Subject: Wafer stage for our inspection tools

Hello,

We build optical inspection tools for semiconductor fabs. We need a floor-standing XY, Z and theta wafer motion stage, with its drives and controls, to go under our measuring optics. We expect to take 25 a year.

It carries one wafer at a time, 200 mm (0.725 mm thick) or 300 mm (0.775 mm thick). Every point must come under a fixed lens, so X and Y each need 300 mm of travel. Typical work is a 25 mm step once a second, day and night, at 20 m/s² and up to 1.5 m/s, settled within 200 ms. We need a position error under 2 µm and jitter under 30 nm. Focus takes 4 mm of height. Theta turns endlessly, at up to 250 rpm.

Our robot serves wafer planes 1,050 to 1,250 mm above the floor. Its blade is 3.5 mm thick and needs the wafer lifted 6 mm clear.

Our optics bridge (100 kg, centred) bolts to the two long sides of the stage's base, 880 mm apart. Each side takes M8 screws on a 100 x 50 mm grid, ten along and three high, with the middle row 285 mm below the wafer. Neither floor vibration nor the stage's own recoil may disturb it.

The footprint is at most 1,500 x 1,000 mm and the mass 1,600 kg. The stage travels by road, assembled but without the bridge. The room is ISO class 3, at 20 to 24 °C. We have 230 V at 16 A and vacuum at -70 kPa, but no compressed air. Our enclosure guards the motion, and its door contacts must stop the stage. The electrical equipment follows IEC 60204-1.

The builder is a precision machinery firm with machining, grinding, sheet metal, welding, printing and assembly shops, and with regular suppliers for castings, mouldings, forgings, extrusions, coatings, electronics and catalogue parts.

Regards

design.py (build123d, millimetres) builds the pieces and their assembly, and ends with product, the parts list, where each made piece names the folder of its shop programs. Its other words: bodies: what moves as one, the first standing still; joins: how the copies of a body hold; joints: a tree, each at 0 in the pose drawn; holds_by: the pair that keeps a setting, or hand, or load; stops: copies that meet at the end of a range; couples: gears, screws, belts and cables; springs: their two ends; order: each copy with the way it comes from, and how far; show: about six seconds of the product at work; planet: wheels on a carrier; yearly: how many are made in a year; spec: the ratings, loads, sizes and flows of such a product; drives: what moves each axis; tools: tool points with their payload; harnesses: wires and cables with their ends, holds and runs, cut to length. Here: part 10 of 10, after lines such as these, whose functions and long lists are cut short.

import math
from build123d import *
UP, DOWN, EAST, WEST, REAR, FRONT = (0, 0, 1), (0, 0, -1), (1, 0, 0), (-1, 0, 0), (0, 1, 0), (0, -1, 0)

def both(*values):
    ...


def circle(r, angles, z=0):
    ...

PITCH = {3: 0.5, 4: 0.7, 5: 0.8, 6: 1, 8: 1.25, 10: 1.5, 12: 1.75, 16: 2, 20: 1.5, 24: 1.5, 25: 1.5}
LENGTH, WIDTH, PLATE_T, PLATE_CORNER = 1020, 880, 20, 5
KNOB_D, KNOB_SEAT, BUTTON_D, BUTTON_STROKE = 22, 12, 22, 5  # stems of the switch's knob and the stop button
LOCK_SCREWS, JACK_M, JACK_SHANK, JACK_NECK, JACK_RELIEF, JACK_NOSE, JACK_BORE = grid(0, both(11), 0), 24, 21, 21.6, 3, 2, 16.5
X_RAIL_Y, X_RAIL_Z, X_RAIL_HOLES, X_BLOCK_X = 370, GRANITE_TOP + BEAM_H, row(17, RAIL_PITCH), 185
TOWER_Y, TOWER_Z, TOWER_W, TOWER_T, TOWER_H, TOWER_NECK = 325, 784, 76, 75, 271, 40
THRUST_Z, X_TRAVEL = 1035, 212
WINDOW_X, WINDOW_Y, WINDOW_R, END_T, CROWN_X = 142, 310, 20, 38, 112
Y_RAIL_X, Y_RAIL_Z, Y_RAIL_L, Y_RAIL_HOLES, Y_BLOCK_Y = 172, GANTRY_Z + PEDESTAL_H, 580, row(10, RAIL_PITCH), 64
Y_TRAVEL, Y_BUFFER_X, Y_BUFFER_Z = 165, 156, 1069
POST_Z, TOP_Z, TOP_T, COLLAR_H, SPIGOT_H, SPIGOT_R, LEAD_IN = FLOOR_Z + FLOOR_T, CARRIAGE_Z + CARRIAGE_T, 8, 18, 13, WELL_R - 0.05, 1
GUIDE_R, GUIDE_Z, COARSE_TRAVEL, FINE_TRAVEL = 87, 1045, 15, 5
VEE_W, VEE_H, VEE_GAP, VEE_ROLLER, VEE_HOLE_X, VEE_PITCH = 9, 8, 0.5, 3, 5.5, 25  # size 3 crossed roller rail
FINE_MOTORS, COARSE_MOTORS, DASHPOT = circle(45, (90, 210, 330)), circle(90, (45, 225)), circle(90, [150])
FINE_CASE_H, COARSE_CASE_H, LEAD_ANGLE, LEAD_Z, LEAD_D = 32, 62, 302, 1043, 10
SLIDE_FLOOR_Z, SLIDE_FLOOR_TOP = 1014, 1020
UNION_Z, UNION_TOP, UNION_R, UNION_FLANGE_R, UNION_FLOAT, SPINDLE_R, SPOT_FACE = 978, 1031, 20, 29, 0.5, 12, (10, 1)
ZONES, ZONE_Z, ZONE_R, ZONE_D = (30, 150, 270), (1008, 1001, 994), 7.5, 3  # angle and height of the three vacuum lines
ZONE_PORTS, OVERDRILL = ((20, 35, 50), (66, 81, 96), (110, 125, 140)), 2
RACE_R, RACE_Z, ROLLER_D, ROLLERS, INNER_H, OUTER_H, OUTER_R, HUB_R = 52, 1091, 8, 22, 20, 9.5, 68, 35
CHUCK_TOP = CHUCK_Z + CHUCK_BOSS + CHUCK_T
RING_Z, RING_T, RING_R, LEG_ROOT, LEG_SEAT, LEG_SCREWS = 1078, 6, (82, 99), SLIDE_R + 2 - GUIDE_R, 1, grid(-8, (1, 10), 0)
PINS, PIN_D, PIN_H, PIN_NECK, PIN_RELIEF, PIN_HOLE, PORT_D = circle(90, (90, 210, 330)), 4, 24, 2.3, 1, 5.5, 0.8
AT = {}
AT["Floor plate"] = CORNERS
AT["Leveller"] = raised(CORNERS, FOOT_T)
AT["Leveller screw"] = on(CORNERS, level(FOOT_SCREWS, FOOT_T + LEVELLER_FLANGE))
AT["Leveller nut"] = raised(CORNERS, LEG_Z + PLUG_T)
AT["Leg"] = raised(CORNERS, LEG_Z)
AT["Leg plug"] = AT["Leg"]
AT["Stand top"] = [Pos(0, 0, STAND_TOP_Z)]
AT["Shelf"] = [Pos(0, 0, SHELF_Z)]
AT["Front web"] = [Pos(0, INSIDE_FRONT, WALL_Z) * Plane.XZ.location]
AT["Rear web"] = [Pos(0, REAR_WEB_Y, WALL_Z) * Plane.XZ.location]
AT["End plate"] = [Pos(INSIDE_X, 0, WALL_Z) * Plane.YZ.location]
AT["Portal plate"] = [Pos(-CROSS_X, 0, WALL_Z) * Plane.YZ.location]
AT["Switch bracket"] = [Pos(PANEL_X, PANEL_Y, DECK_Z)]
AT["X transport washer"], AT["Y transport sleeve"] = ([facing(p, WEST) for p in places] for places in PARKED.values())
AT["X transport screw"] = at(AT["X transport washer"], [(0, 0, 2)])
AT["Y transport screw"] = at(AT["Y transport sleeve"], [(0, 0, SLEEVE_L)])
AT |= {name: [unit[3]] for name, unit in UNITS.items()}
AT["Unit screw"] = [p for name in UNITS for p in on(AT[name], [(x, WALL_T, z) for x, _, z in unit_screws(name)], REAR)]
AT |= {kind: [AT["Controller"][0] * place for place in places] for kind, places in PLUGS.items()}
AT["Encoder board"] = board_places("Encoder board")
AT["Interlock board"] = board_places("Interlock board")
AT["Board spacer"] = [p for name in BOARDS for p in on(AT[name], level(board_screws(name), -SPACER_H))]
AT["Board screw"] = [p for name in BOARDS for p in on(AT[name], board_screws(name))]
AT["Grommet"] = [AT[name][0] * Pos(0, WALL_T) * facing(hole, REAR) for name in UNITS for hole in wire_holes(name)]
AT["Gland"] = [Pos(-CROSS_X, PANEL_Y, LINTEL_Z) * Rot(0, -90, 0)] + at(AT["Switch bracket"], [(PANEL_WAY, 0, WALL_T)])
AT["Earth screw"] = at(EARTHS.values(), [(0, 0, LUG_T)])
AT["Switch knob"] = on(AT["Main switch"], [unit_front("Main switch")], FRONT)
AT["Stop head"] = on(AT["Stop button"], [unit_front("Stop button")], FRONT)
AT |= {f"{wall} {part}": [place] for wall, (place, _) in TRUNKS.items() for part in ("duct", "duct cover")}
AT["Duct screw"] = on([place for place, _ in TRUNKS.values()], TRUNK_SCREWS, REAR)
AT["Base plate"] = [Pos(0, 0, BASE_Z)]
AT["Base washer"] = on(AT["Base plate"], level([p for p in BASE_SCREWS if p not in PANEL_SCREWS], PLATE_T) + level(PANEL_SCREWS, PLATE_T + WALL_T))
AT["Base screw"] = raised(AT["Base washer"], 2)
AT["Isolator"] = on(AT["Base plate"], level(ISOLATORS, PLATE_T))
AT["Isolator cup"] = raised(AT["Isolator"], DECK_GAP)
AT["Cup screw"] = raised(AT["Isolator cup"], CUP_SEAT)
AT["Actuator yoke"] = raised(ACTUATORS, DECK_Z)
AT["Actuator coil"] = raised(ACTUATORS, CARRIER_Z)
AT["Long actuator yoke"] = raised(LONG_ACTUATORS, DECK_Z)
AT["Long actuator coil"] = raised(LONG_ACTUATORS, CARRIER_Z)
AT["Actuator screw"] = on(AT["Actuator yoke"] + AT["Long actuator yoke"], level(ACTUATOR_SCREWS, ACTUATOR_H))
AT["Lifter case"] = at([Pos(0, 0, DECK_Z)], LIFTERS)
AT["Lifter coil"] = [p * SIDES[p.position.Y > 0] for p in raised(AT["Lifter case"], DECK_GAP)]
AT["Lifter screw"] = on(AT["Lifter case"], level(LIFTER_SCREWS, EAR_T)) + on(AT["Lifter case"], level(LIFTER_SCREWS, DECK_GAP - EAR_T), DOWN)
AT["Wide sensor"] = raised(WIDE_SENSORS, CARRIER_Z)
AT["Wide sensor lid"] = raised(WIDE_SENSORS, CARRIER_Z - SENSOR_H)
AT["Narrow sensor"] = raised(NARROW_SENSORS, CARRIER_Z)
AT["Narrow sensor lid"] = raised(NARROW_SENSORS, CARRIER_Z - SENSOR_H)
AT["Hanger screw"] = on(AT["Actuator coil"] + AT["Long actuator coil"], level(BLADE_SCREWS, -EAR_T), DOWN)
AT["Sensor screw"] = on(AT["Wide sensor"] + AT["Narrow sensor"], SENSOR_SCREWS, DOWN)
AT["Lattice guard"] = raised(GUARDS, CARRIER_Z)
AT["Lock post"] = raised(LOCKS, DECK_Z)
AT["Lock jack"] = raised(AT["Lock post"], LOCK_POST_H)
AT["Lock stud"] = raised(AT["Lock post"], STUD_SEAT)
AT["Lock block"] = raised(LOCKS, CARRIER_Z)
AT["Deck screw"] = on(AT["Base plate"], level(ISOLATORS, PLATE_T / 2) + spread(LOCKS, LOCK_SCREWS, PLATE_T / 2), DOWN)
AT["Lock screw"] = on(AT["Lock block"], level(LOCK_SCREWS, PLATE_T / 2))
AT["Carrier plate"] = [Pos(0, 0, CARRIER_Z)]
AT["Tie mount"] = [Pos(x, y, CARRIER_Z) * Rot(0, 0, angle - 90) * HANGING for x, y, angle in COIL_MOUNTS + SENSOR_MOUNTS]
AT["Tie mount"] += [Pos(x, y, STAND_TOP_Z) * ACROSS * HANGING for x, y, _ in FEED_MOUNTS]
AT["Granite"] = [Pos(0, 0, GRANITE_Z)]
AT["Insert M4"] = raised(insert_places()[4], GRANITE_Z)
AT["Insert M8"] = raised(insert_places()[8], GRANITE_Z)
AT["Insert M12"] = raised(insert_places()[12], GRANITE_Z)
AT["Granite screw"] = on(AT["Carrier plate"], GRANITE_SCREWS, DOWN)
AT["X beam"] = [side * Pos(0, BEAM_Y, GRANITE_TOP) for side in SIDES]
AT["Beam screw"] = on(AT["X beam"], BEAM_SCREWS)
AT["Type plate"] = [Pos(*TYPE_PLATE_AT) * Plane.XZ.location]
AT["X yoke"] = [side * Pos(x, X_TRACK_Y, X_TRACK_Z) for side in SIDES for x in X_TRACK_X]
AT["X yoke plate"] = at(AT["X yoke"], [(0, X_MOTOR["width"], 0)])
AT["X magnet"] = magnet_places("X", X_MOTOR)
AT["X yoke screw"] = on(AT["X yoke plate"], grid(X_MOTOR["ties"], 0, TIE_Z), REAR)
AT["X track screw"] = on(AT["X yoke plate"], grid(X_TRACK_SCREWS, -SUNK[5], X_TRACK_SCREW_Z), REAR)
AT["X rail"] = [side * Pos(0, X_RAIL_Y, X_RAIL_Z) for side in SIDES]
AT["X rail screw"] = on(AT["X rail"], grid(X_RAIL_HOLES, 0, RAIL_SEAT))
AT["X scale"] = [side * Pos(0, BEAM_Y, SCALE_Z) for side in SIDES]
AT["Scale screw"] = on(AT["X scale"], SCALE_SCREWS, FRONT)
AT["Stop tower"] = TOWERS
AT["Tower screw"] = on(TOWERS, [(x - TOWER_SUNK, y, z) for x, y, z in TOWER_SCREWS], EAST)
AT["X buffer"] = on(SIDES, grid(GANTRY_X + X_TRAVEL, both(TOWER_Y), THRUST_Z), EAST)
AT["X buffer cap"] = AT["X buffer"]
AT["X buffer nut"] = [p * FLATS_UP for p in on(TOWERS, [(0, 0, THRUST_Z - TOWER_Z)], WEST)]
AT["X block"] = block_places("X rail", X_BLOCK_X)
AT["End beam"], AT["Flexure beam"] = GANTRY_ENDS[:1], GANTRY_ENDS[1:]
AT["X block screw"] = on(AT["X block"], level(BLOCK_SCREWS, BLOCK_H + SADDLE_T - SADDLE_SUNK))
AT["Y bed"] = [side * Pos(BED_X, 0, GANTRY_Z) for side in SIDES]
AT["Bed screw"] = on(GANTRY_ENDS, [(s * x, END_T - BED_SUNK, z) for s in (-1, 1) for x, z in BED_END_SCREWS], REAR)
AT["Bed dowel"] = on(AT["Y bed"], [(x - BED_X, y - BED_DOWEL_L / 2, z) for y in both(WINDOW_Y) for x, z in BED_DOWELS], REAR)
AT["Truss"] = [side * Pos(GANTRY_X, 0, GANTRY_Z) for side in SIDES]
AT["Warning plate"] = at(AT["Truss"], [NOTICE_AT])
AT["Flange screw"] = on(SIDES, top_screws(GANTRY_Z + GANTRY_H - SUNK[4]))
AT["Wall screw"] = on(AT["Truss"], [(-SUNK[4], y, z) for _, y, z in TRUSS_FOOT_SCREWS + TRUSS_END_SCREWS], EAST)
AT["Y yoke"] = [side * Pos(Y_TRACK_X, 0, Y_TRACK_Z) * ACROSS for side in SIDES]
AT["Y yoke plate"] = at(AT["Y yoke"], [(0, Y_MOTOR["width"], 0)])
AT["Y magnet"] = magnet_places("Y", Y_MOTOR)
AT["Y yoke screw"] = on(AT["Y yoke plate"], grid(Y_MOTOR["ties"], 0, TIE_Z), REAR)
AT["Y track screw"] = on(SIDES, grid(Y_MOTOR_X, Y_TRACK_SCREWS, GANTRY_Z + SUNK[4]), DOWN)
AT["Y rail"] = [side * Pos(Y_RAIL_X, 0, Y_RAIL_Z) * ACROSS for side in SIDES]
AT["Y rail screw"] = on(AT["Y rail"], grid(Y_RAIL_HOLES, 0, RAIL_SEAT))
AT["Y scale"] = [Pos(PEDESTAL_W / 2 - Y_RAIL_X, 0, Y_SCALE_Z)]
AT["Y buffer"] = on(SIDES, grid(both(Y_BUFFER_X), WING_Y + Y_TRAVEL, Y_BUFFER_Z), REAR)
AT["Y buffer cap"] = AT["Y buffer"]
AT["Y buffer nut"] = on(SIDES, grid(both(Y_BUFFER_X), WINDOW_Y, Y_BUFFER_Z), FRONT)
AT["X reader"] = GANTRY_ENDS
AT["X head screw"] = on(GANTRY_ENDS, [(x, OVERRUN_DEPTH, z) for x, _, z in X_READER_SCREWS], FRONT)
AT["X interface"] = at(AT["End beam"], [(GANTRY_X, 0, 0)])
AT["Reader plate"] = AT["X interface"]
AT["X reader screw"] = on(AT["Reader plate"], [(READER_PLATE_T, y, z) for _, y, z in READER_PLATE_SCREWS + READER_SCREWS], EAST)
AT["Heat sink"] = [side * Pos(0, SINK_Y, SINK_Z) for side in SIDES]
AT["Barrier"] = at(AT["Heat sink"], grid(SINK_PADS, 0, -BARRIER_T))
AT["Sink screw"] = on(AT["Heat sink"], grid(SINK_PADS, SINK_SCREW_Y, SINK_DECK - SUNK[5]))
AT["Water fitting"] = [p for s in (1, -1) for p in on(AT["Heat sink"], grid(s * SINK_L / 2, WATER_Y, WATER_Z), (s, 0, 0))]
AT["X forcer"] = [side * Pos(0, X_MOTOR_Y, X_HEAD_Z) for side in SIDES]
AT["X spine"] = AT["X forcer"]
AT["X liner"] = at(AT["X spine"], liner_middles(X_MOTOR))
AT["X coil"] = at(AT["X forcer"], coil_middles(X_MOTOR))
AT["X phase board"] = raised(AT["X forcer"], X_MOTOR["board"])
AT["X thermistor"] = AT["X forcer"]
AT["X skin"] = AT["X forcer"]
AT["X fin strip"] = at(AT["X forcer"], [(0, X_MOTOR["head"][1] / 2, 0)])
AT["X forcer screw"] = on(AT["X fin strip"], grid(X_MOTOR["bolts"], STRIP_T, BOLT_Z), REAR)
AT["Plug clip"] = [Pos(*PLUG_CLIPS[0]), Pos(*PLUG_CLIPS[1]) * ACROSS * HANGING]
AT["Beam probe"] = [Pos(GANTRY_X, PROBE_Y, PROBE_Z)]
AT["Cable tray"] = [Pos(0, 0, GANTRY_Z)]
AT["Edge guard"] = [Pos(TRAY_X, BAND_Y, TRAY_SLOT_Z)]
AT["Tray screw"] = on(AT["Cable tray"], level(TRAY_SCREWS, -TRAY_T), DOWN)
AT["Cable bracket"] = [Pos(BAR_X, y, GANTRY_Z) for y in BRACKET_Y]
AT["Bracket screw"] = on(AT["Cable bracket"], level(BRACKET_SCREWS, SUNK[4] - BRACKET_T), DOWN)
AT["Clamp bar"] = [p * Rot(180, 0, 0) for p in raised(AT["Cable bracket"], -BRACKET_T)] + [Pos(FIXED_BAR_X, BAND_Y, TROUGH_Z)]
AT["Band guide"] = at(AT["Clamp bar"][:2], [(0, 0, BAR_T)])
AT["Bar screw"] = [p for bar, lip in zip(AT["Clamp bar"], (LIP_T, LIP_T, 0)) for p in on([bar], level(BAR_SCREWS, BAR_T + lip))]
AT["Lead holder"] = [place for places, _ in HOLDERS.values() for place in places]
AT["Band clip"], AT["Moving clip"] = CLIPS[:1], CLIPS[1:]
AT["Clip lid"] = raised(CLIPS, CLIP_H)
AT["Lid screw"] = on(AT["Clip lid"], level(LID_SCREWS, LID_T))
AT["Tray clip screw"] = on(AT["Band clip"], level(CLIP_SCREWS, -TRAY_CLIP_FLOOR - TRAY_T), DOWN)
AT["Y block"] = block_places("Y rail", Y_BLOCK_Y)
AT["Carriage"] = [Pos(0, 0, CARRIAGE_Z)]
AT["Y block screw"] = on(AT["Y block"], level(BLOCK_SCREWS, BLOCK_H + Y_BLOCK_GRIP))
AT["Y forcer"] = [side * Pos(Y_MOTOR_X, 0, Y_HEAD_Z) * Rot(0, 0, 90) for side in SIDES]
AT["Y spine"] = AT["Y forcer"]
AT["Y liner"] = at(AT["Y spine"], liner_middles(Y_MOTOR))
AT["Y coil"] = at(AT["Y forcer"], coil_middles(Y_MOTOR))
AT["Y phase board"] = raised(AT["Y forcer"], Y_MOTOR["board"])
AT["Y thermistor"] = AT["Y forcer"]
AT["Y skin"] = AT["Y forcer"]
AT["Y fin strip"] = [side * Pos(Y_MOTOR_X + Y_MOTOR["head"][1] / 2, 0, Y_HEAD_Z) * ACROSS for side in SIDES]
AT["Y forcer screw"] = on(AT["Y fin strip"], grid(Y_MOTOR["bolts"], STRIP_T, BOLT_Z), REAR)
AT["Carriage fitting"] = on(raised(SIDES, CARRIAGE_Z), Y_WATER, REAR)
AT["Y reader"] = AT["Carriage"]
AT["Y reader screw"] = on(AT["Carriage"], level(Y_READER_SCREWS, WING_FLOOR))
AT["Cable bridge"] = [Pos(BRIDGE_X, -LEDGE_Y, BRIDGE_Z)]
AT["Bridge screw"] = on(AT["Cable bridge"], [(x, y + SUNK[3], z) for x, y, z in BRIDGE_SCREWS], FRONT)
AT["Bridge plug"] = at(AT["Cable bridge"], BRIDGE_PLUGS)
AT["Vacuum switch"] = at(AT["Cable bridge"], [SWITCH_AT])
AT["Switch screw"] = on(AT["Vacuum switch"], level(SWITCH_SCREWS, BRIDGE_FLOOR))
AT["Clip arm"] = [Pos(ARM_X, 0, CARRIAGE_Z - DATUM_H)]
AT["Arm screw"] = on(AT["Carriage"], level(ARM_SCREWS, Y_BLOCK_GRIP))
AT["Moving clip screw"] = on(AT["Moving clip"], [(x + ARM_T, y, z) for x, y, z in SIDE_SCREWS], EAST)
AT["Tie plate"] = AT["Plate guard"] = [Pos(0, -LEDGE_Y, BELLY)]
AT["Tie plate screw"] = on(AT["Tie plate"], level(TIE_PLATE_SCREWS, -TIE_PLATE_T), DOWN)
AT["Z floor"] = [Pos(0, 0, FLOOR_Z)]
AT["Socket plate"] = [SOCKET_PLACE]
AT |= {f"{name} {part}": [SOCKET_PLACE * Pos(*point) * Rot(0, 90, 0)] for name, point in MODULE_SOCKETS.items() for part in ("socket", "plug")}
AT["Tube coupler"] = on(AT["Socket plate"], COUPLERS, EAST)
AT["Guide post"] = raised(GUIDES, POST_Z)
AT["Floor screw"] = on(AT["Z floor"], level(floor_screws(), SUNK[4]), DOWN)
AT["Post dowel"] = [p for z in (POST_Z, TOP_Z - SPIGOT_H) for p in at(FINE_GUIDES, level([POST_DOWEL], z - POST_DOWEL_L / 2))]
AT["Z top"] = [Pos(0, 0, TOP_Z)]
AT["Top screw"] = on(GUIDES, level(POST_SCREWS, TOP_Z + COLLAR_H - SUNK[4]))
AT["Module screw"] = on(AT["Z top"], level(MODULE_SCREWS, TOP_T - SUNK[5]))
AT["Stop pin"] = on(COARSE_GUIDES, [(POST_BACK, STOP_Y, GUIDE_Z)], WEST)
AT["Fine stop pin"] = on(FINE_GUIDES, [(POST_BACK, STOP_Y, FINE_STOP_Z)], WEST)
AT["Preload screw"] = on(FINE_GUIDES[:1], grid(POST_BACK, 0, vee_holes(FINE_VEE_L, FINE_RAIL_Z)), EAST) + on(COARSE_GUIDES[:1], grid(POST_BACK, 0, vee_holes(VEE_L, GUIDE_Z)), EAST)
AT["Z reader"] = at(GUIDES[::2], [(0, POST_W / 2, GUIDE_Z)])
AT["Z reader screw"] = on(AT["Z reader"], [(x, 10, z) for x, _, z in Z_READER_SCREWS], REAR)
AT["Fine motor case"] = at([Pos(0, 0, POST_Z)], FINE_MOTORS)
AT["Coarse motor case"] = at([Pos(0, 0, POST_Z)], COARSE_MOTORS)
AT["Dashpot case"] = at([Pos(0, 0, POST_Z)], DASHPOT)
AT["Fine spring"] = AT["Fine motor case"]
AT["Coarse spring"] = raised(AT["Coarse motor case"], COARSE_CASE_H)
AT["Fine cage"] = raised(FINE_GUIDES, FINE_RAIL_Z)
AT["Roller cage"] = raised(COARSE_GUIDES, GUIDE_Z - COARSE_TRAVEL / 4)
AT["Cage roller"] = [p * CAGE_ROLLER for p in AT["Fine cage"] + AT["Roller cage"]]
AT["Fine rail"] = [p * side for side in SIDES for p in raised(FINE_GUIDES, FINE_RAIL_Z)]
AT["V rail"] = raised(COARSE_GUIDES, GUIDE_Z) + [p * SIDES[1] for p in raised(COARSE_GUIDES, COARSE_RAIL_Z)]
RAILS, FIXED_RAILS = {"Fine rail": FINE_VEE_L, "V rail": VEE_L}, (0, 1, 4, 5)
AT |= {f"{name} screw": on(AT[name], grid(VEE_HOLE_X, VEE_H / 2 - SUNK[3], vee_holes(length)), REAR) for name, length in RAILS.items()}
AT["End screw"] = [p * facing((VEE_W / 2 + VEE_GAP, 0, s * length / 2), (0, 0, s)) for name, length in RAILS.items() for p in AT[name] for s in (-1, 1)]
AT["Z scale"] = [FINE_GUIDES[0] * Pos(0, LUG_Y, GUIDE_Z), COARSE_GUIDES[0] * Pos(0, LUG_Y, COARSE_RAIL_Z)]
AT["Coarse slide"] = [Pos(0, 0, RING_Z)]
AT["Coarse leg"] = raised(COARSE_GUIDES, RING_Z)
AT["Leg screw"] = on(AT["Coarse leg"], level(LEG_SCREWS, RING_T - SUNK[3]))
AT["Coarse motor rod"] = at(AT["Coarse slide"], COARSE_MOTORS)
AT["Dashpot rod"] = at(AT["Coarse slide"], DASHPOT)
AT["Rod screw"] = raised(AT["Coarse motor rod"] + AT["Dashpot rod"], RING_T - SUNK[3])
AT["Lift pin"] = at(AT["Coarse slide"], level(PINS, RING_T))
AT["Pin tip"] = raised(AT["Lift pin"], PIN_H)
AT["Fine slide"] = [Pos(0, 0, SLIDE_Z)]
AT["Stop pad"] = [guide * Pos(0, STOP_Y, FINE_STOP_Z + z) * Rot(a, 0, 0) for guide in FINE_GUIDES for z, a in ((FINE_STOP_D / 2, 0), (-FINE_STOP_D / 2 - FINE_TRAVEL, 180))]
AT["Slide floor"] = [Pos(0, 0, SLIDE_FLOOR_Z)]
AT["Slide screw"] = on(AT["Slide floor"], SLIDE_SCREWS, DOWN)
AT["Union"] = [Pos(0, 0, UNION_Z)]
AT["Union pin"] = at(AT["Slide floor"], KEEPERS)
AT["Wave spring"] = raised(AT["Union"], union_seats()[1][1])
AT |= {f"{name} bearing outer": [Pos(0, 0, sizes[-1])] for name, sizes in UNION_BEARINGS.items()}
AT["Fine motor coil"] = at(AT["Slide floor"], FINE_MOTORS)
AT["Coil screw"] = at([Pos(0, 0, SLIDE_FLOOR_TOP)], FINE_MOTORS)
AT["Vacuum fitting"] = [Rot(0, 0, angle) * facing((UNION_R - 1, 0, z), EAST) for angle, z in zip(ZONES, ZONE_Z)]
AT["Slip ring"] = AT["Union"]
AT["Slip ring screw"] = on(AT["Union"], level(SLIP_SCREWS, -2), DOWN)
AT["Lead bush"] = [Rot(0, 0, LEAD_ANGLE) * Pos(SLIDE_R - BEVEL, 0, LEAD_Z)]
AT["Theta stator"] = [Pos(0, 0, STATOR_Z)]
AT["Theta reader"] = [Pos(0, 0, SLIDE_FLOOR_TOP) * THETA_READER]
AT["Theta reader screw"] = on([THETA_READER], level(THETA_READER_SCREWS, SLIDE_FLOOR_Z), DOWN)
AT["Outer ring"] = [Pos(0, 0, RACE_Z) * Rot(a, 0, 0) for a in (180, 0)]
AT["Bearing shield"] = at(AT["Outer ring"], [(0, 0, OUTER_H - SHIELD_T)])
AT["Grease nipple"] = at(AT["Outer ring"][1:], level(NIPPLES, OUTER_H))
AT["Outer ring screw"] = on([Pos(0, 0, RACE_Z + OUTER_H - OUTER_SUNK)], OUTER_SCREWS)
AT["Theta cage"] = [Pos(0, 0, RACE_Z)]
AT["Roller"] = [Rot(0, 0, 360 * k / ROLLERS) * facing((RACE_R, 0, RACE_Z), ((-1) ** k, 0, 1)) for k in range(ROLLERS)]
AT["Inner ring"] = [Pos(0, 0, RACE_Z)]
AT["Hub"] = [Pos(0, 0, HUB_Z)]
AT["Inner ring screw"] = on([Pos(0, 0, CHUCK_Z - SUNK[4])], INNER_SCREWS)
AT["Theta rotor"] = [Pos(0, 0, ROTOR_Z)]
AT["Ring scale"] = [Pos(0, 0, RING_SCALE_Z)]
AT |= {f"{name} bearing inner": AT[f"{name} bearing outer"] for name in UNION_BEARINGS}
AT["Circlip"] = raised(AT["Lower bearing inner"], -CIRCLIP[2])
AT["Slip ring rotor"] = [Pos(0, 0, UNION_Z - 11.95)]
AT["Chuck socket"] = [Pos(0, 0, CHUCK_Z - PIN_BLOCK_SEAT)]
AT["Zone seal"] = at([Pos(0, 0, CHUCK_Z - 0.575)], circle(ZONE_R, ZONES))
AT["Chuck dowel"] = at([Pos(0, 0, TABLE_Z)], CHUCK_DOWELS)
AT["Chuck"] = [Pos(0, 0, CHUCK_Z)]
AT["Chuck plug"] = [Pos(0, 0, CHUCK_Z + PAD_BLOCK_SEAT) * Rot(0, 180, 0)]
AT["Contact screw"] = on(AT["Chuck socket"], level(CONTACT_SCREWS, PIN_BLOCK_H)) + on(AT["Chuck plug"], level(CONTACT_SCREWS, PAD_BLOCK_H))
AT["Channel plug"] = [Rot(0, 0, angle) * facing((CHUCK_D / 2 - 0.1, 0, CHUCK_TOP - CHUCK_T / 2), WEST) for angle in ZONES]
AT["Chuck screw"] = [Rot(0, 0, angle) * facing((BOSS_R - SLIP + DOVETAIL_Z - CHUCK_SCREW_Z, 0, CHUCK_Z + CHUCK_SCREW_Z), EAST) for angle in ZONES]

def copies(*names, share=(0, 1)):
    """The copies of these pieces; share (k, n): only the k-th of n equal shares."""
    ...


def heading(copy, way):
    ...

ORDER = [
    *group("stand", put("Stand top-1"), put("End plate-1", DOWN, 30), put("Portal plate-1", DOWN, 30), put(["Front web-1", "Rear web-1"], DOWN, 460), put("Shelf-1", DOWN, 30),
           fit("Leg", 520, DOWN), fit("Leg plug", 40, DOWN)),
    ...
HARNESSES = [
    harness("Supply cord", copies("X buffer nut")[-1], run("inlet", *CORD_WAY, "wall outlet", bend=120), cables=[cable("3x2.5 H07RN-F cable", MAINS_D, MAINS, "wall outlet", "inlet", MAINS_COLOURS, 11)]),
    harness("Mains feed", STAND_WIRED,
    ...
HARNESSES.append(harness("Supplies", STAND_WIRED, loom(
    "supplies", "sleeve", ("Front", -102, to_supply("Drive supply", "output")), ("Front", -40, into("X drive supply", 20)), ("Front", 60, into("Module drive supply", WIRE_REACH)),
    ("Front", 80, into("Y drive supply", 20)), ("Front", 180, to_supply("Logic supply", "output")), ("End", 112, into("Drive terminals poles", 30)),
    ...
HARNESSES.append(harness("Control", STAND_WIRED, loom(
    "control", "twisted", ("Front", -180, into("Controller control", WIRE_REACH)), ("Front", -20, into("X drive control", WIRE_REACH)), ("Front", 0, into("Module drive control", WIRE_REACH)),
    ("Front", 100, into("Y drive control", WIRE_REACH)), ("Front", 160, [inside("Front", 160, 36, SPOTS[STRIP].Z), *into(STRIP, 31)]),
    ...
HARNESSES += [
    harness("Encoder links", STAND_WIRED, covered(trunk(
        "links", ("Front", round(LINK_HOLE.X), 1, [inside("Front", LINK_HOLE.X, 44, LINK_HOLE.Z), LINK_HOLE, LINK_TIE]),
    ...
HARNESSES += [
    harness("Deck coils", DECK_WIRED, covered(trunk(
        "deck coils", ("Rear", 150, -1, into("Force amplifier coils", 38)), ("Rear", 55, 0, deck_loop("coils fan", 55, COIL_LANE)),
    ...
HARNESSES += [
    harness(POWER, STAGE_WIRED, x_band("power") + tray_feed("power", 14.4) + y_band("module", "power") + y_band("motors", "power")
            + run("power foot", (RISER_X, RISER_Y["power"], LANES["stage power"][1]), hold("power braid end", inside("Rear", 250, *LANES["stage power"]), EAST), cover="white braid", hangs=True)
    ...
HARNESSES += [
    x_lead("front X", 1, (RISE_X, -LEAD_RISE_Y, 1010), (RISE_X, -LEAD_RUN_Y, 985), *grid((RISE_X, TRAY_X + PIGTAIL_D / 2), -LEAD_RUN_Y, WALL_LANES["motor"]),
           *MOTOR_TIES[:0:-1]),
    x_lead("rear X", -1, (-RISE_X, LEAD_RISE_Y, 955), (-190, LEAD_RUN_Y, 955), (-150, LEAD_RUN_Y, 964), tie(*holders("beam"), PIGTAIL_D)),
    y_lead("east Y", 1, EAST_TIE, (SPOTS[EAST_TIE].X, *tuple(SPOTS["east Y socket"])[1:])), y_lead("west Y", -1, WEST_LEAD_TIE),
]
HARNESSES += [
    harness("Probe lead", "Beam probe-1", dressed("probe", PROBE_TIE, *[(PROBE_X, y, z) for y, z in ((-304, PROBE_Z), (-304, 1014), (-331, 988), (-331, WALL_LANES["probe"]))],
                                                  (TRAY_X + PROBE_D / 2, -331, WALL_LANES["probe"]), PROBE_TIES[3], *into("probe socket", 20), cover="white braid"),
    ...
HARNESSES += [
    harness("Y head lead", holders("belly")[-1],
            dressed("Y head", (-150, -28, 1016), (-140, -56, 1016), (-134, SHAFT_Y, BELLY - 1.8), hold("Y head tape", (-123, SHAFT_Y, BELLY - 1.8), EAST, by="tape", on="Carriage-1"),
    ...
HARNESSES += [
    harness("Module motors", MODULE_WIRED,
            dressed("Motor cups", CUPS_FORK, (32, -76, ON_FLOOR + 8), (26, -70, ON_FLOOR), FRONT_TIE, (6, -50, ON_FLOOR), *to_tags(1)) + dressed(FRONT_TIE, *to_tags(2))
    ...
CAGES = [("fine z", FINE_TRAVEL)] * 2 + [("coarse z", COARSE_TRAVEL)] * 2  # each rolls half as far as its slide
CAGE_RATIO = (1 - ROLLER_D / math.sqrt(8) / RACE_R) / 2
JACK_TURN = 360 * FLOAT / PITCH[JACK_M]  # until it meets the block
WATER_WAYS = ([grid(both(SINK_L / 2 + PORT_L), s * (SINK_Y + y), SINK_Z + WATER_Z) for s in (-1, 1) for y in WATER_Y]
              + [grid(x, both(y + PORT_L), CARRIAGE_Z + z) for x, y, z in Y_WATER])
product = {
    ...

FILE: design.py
    "joints": [
        {"name": "x", "type": "slide", "on": "frame", "moves": "gantry", "at": (0, X_RAIL_Y, THRUST_Z), "axis": EAST, "range": both(X_TRAVEL)},
        {"name": "y", "type": "slide", "on": "gantry", "moves": "carriage", "at": (Y_RAIL_X, 0, THRUST_Z), "axis": REAR, "range": both(Y_TRAVEL)},
        # The pins pass through the chuck: the controller raises them only at theta 0, and turns theta only while they are down
        {"name": "coarse z", "type": "slide", "on": "carriage", "moves": "pins", "at": (0, GUIDE_R, GUIDE_Z), "axis": UP, "range": [0, COARSE_TRAVEL]},
        {"name": "fine z", "type": "slide", "on": "carriage", "moves": "focus", "at": (GUIDE_R, 0, GUIDE_Z), "axis": UP, "range": [0, FINE_TRAVEL]},
        {"name": "theta", "type": "hinge", "on": "focus", "moves": "table", "at": (0, 0, RACE_Z), "axis": UP},
        *[{"name": f"cage {k + 1}", "type": "slide", "on": "carriage", "moves": f"cage {k + 1}", "at": tuple(AT["Cage roller"][k].position), "axis": UP, "range": [0, travel / 2]}
          for k, (_, travel) in enumerate(CAGES)],
        *[{"name": f"roller {k + 1}", "type": "hinge", "on": f"cage {k + 1}", "moves": f"roller {k + 1}", "at": tuple(place.position), "axis": heading(f"Cage roller-{k + 1}", UP)}
          for k, place in enumerate(AT["Cage roller"])],
        {"name": "theta cage", "type": "hinge", "on": "focus", "moves": "theta cage", "at": (0, 0, RACE_Z), "axis": UP},
        {"name": "theta roller", "type": "hinge", "on": "theta cage", "moves": "theta roller", "at": (RACE_R, 0, RACE_Z), "axis": heading("Roller-1", UP)},
        # The jacks are greased. A second turn, with 3 N m, lifts the floating deck against the studs, and 12 N m clamps it
        *[{"name": f"lock {k + 1}", "type": "screw", "on": "frame", "moves": f"jack {k + 1}", "at": tuple(place.position), "axis": UP, "pitch": PITCH[JACK_M], "range": [0, JACK_TURN]}
          for k, place in enumerate(AT["Lock jack"])],
        {"name": "main switch", "type": "hinge", "on": "frame", "moves": "knob", "at": tuple(AT["Switch knob"][0].position), "axis": EAST, "range": [0, 90],
         "holds_by": ["Switch knob-1", "Main switch-1"]},
        {"name": "stop", "type": "slide", "on": "frame", "moves": "button", "at": tuple(AT["Stop head"][0].position), "axis": EAST, "range": [0, BUTTON_STROKE],
         "holds_by": ["Stop head-1", "Stop button-1"]},
    ],
    "couples": [{"follows": f"{part} {k + 1}", "drive": axis, "ratio": ratio, "between": [f"Cage roller-{k + 1}", copies(*RAILS)[FIXED_RAILS[k] + rail]], "friction": True, "planet": True}
                for k, (axis, _) in enumerate(CAGES) for part, ratio, rail in (("cage", 0.5, 0), ("roller", -math.degrees(1 / VEE_ROLLER), 2))]
    + [{"follows": f"theta {part}", "drive": "theta", "ratio": ratio, "between": ["Roller-1", ring], "friction": True, "planet": True}
       for part, ratio, ring in (("cage", CAGE_RATIO, "Outer ring-1"), ("roller", -2 * CAGE_RATIO * (1 - CAGE_RATIO) * 2 * RACE_R / ROLLER_D, "Inner ring-1"))],
    "stops": [
        # The travel ends where the caps are touched; in a crash they slide in by their stroke
        {"joint": "x", "at": X_TRAVEL, "between": ["End beam-1", "X buffer cap-2"]}, {"joint": "x", "at": -X_TRAVEL, "between": ["Flexure beam-1", "X buffer cap-4"]},
        {"joint": "y", "at": Y_TRAVEL, "between": ["Carriage-1", "Y buffer cap-1"]}, {"joint": "y", "at": -Y_TRAVEL, "between": ["Carriage-1", "Y buffer cap-3"]},
        *[{"joint": "coarse z", "at": z, "between": ["Coarse leg-1", "Stop pin-1"]} for z in (0, COARSE_TRAVEL)],
        *[{"joint": "fine z", "at": z, "between": [pad, "Fine stop pin-1"]} for z, pad in zip((0, FINE_TRAVEL), copies("Stop pad"))],
        *[{"joint": f"lock {k + 1}", "at": turn, "between": [jack, f"Lock {part}-{k + 1}"]} for k, jack in enumerate(copies("Lock jack")) for turn, part in ((0, "post"), (JACK_TURN, "block"))],
    ],
    "drives": [  # one motor of each axis is named, and the ratings are those of all its motors
        {"joint": "x", "by": ["X yoke-1", "X forcer-1"], "rated": 440, "peak": 1480, "speed": 2000, "brake": False},  # two motors of 23 N/A at 9.6 and 32 A
        {"joint": "y", "by": ["Y yoke-1", "Y forcer-1"], "rated": 112, "peak": 430, "speed": 2000, "brake": False},  # two motors of 15.5 N/A at 3.6 and 14 A
        {"joint": "coarse z", "by": ["Coarse motor case-1", "Coarse motor rod-1"], "rated": 14, "peak": 42, "speed": 50, "brake": False},  # two motors
        {"joint": "fine z", "by": ["Fine motor case-1", "Fine motor coil-1"], "rated": 75, "peak": 225, "speed": 20, "brake": False},  # three motors
        {"joint": "theta", "by": ["Theta stator-1", "Theta rotor-1"], "rated": 2.5, "peak": 5, "speed": 1800, "brake": False},
    ],
    "tools": [{"on": "Chuck-1", "at": (0, 0, CHUCK_TOP), "payload_kg": 0.13}],  # one 300 wafer
    "springs": [
        *[{"copy": f"Fine spring-{k + 1}", "from": ["carriage", (x, y, POST_Z)], "to": ["focus", (x, y, SLIDE_FLOOR_Z)]} for k, (x, y, _) in enumerate(FINE_MOTORS)],
        *[{"copy": f"Coarse spring-{k + 1}", "from": ["carriage", (x, y, POST_Z + COARSE_CASE_H)], "to": ["pins", (x, y, RING_Z)]} for k, (x, y, _) in enumerate(COARSE_MOTORS)],
    ],
    # 230 V 11 A: inlet and main switch, filter, mains box; its breaker feeds the logic and the isolation supply, and through its contactor the drive supply.
    #   Earth runs in each mains lead, to the switch bracket and the end plate, on to the floating deck and both X beams, and through the bands to gantry and carriage.
    # 72 V 14 A: drive supply, bus capacitor, bus contactor, drive terminals, the three drives.
    #   The capacitor gives the 190 J that X and Y lack on a full ramp (63 V at its end), and takes them back.
    # 24 V 25 A: logic supply, logic terminals; their fused ways feed the isolation controller, each board, and the terminal strip for controller, mains box and valves.
    #   The mains box passes 24 V and both torque-off channels on to each drive.
    # 100 V 6 A: isolation supply, isolation store, force amplifier. A full X move takes 3.5 kW at its peak and 600 J of the 8700 J that the store holds over 75 V;
    #   at the motors' continuous force the coils take 370 W.
    # X drive: both X forcers. Y drive: both Y forcers. Module drive: theta, three fine voice coils in series, and two coarse ones in series. All by the power band.
    # Thermistors: each forcer's pair ends on two spare poles of its drive's motor plug. Four wires go on from the drive's control plug to the interlock board, which puts all four pairs in series.
    # The Z-theta module comes free at two plugs and three tube couplers, which are reached through the gantry's window with the carriage at +y.
    # Encoder boards: the X, Y, Z and theta read heads, by the signal band. Their 1 Vpp signals stay analogue up to the controller, which interpolates them.
    # Interlock board: stop button, coil thermistors, and the doors of the host, whose enclosure guards the motion. It trips the safety relay: the drives brake,
    #   and 0.3 s later lose torque, and both contactors open. It also passes the vacuum switch's signal to the controller.
    # Controller: the beam probe, with which it corrects for the gantry's growth, and the slip ring's six pairs: two for the chuck's Pt100, one for its earth, three for the host's own chucks.
    # Isolation controller: six sensors and the four y coils; through the force amplifier, two x and four z coils. All by the hole in the middle of the deck.
    #   The deck swings at 5 Hz; at their peaks the coils answer 1500 N in x, 600 N in y and 1000 N m of pitch.
    # Vacuum: manifold, three tubes in the power band, union, hub, the chuck's three zones; the inner zone's tube runs through the vacuum switch.
    # Cooling water is an option and ends at the fittings of the sinks and the carriage; no tubes are laid for it.
    "harnesses": HARNESSES,
    "order": ORDER,
    "show": [
        {"move": {"x": 190, "y": -150}, "seconds": 0.9},
        {"move": {"coarse z": COARSE_TRAVEL}, "seconds": 0.6},
        {"move": {"coarse z": 0}, "seconds": 0.6},
        {"move": {"x": 0, "y": 0, "fine z": FINE_TRAVEL}, "seconds": 0.7},
        {"move": {"theta": 360}, "seconds": 1},
        {"move": {"x": -150, "y": 150}, "seconds": 0.6},
        {"move": {"y": -150}, "seconds": 0.6},
        {"move": {"x": 150}, "seconds": 0.6},
        {"move": {"x": 0, "y": 0, "fine z": 0}, "seconds": 0.6},
    ],
    "spec": {
        "grams": 1_300_000,
        "mates": [["Chuck-1", "wafer chuck 300", (0, 0, CHUCK_TOP), UP]],
        "wafer": 300, "rpm": 300, "volts": 230, "watts": 2200, "range_c": [20, 24],
        "loads": [{"on": "Stop tower-2", "newtons": 4300, "way": EAST, "at": (LENGTH / 2, TOWER_Y, THRUST_Z)},
                  {"on": "End beam-1", "newtons": 2500, "way": REAR, "at": (Y_BUFFER_X, WINDOW_Y, Y_BUFFER_Z)}],
        "flows": [{"of": "vacuum", "bar": -0.8, "in": circle(ports[0], [angle], CHUCK_TOP - 0.5)[0], "out": circle(UNION_R + 8, [angle], z)[0], "bore": PORT_D}
                  for angle, z, ports in zip(ZONES, ZONE_Z, ZONE_PORTS)]
        + [{"of": "water", "bar": 2, "in": a, "out": b, "bore": 2} for a, b in WATER_WAYS],
    },
}
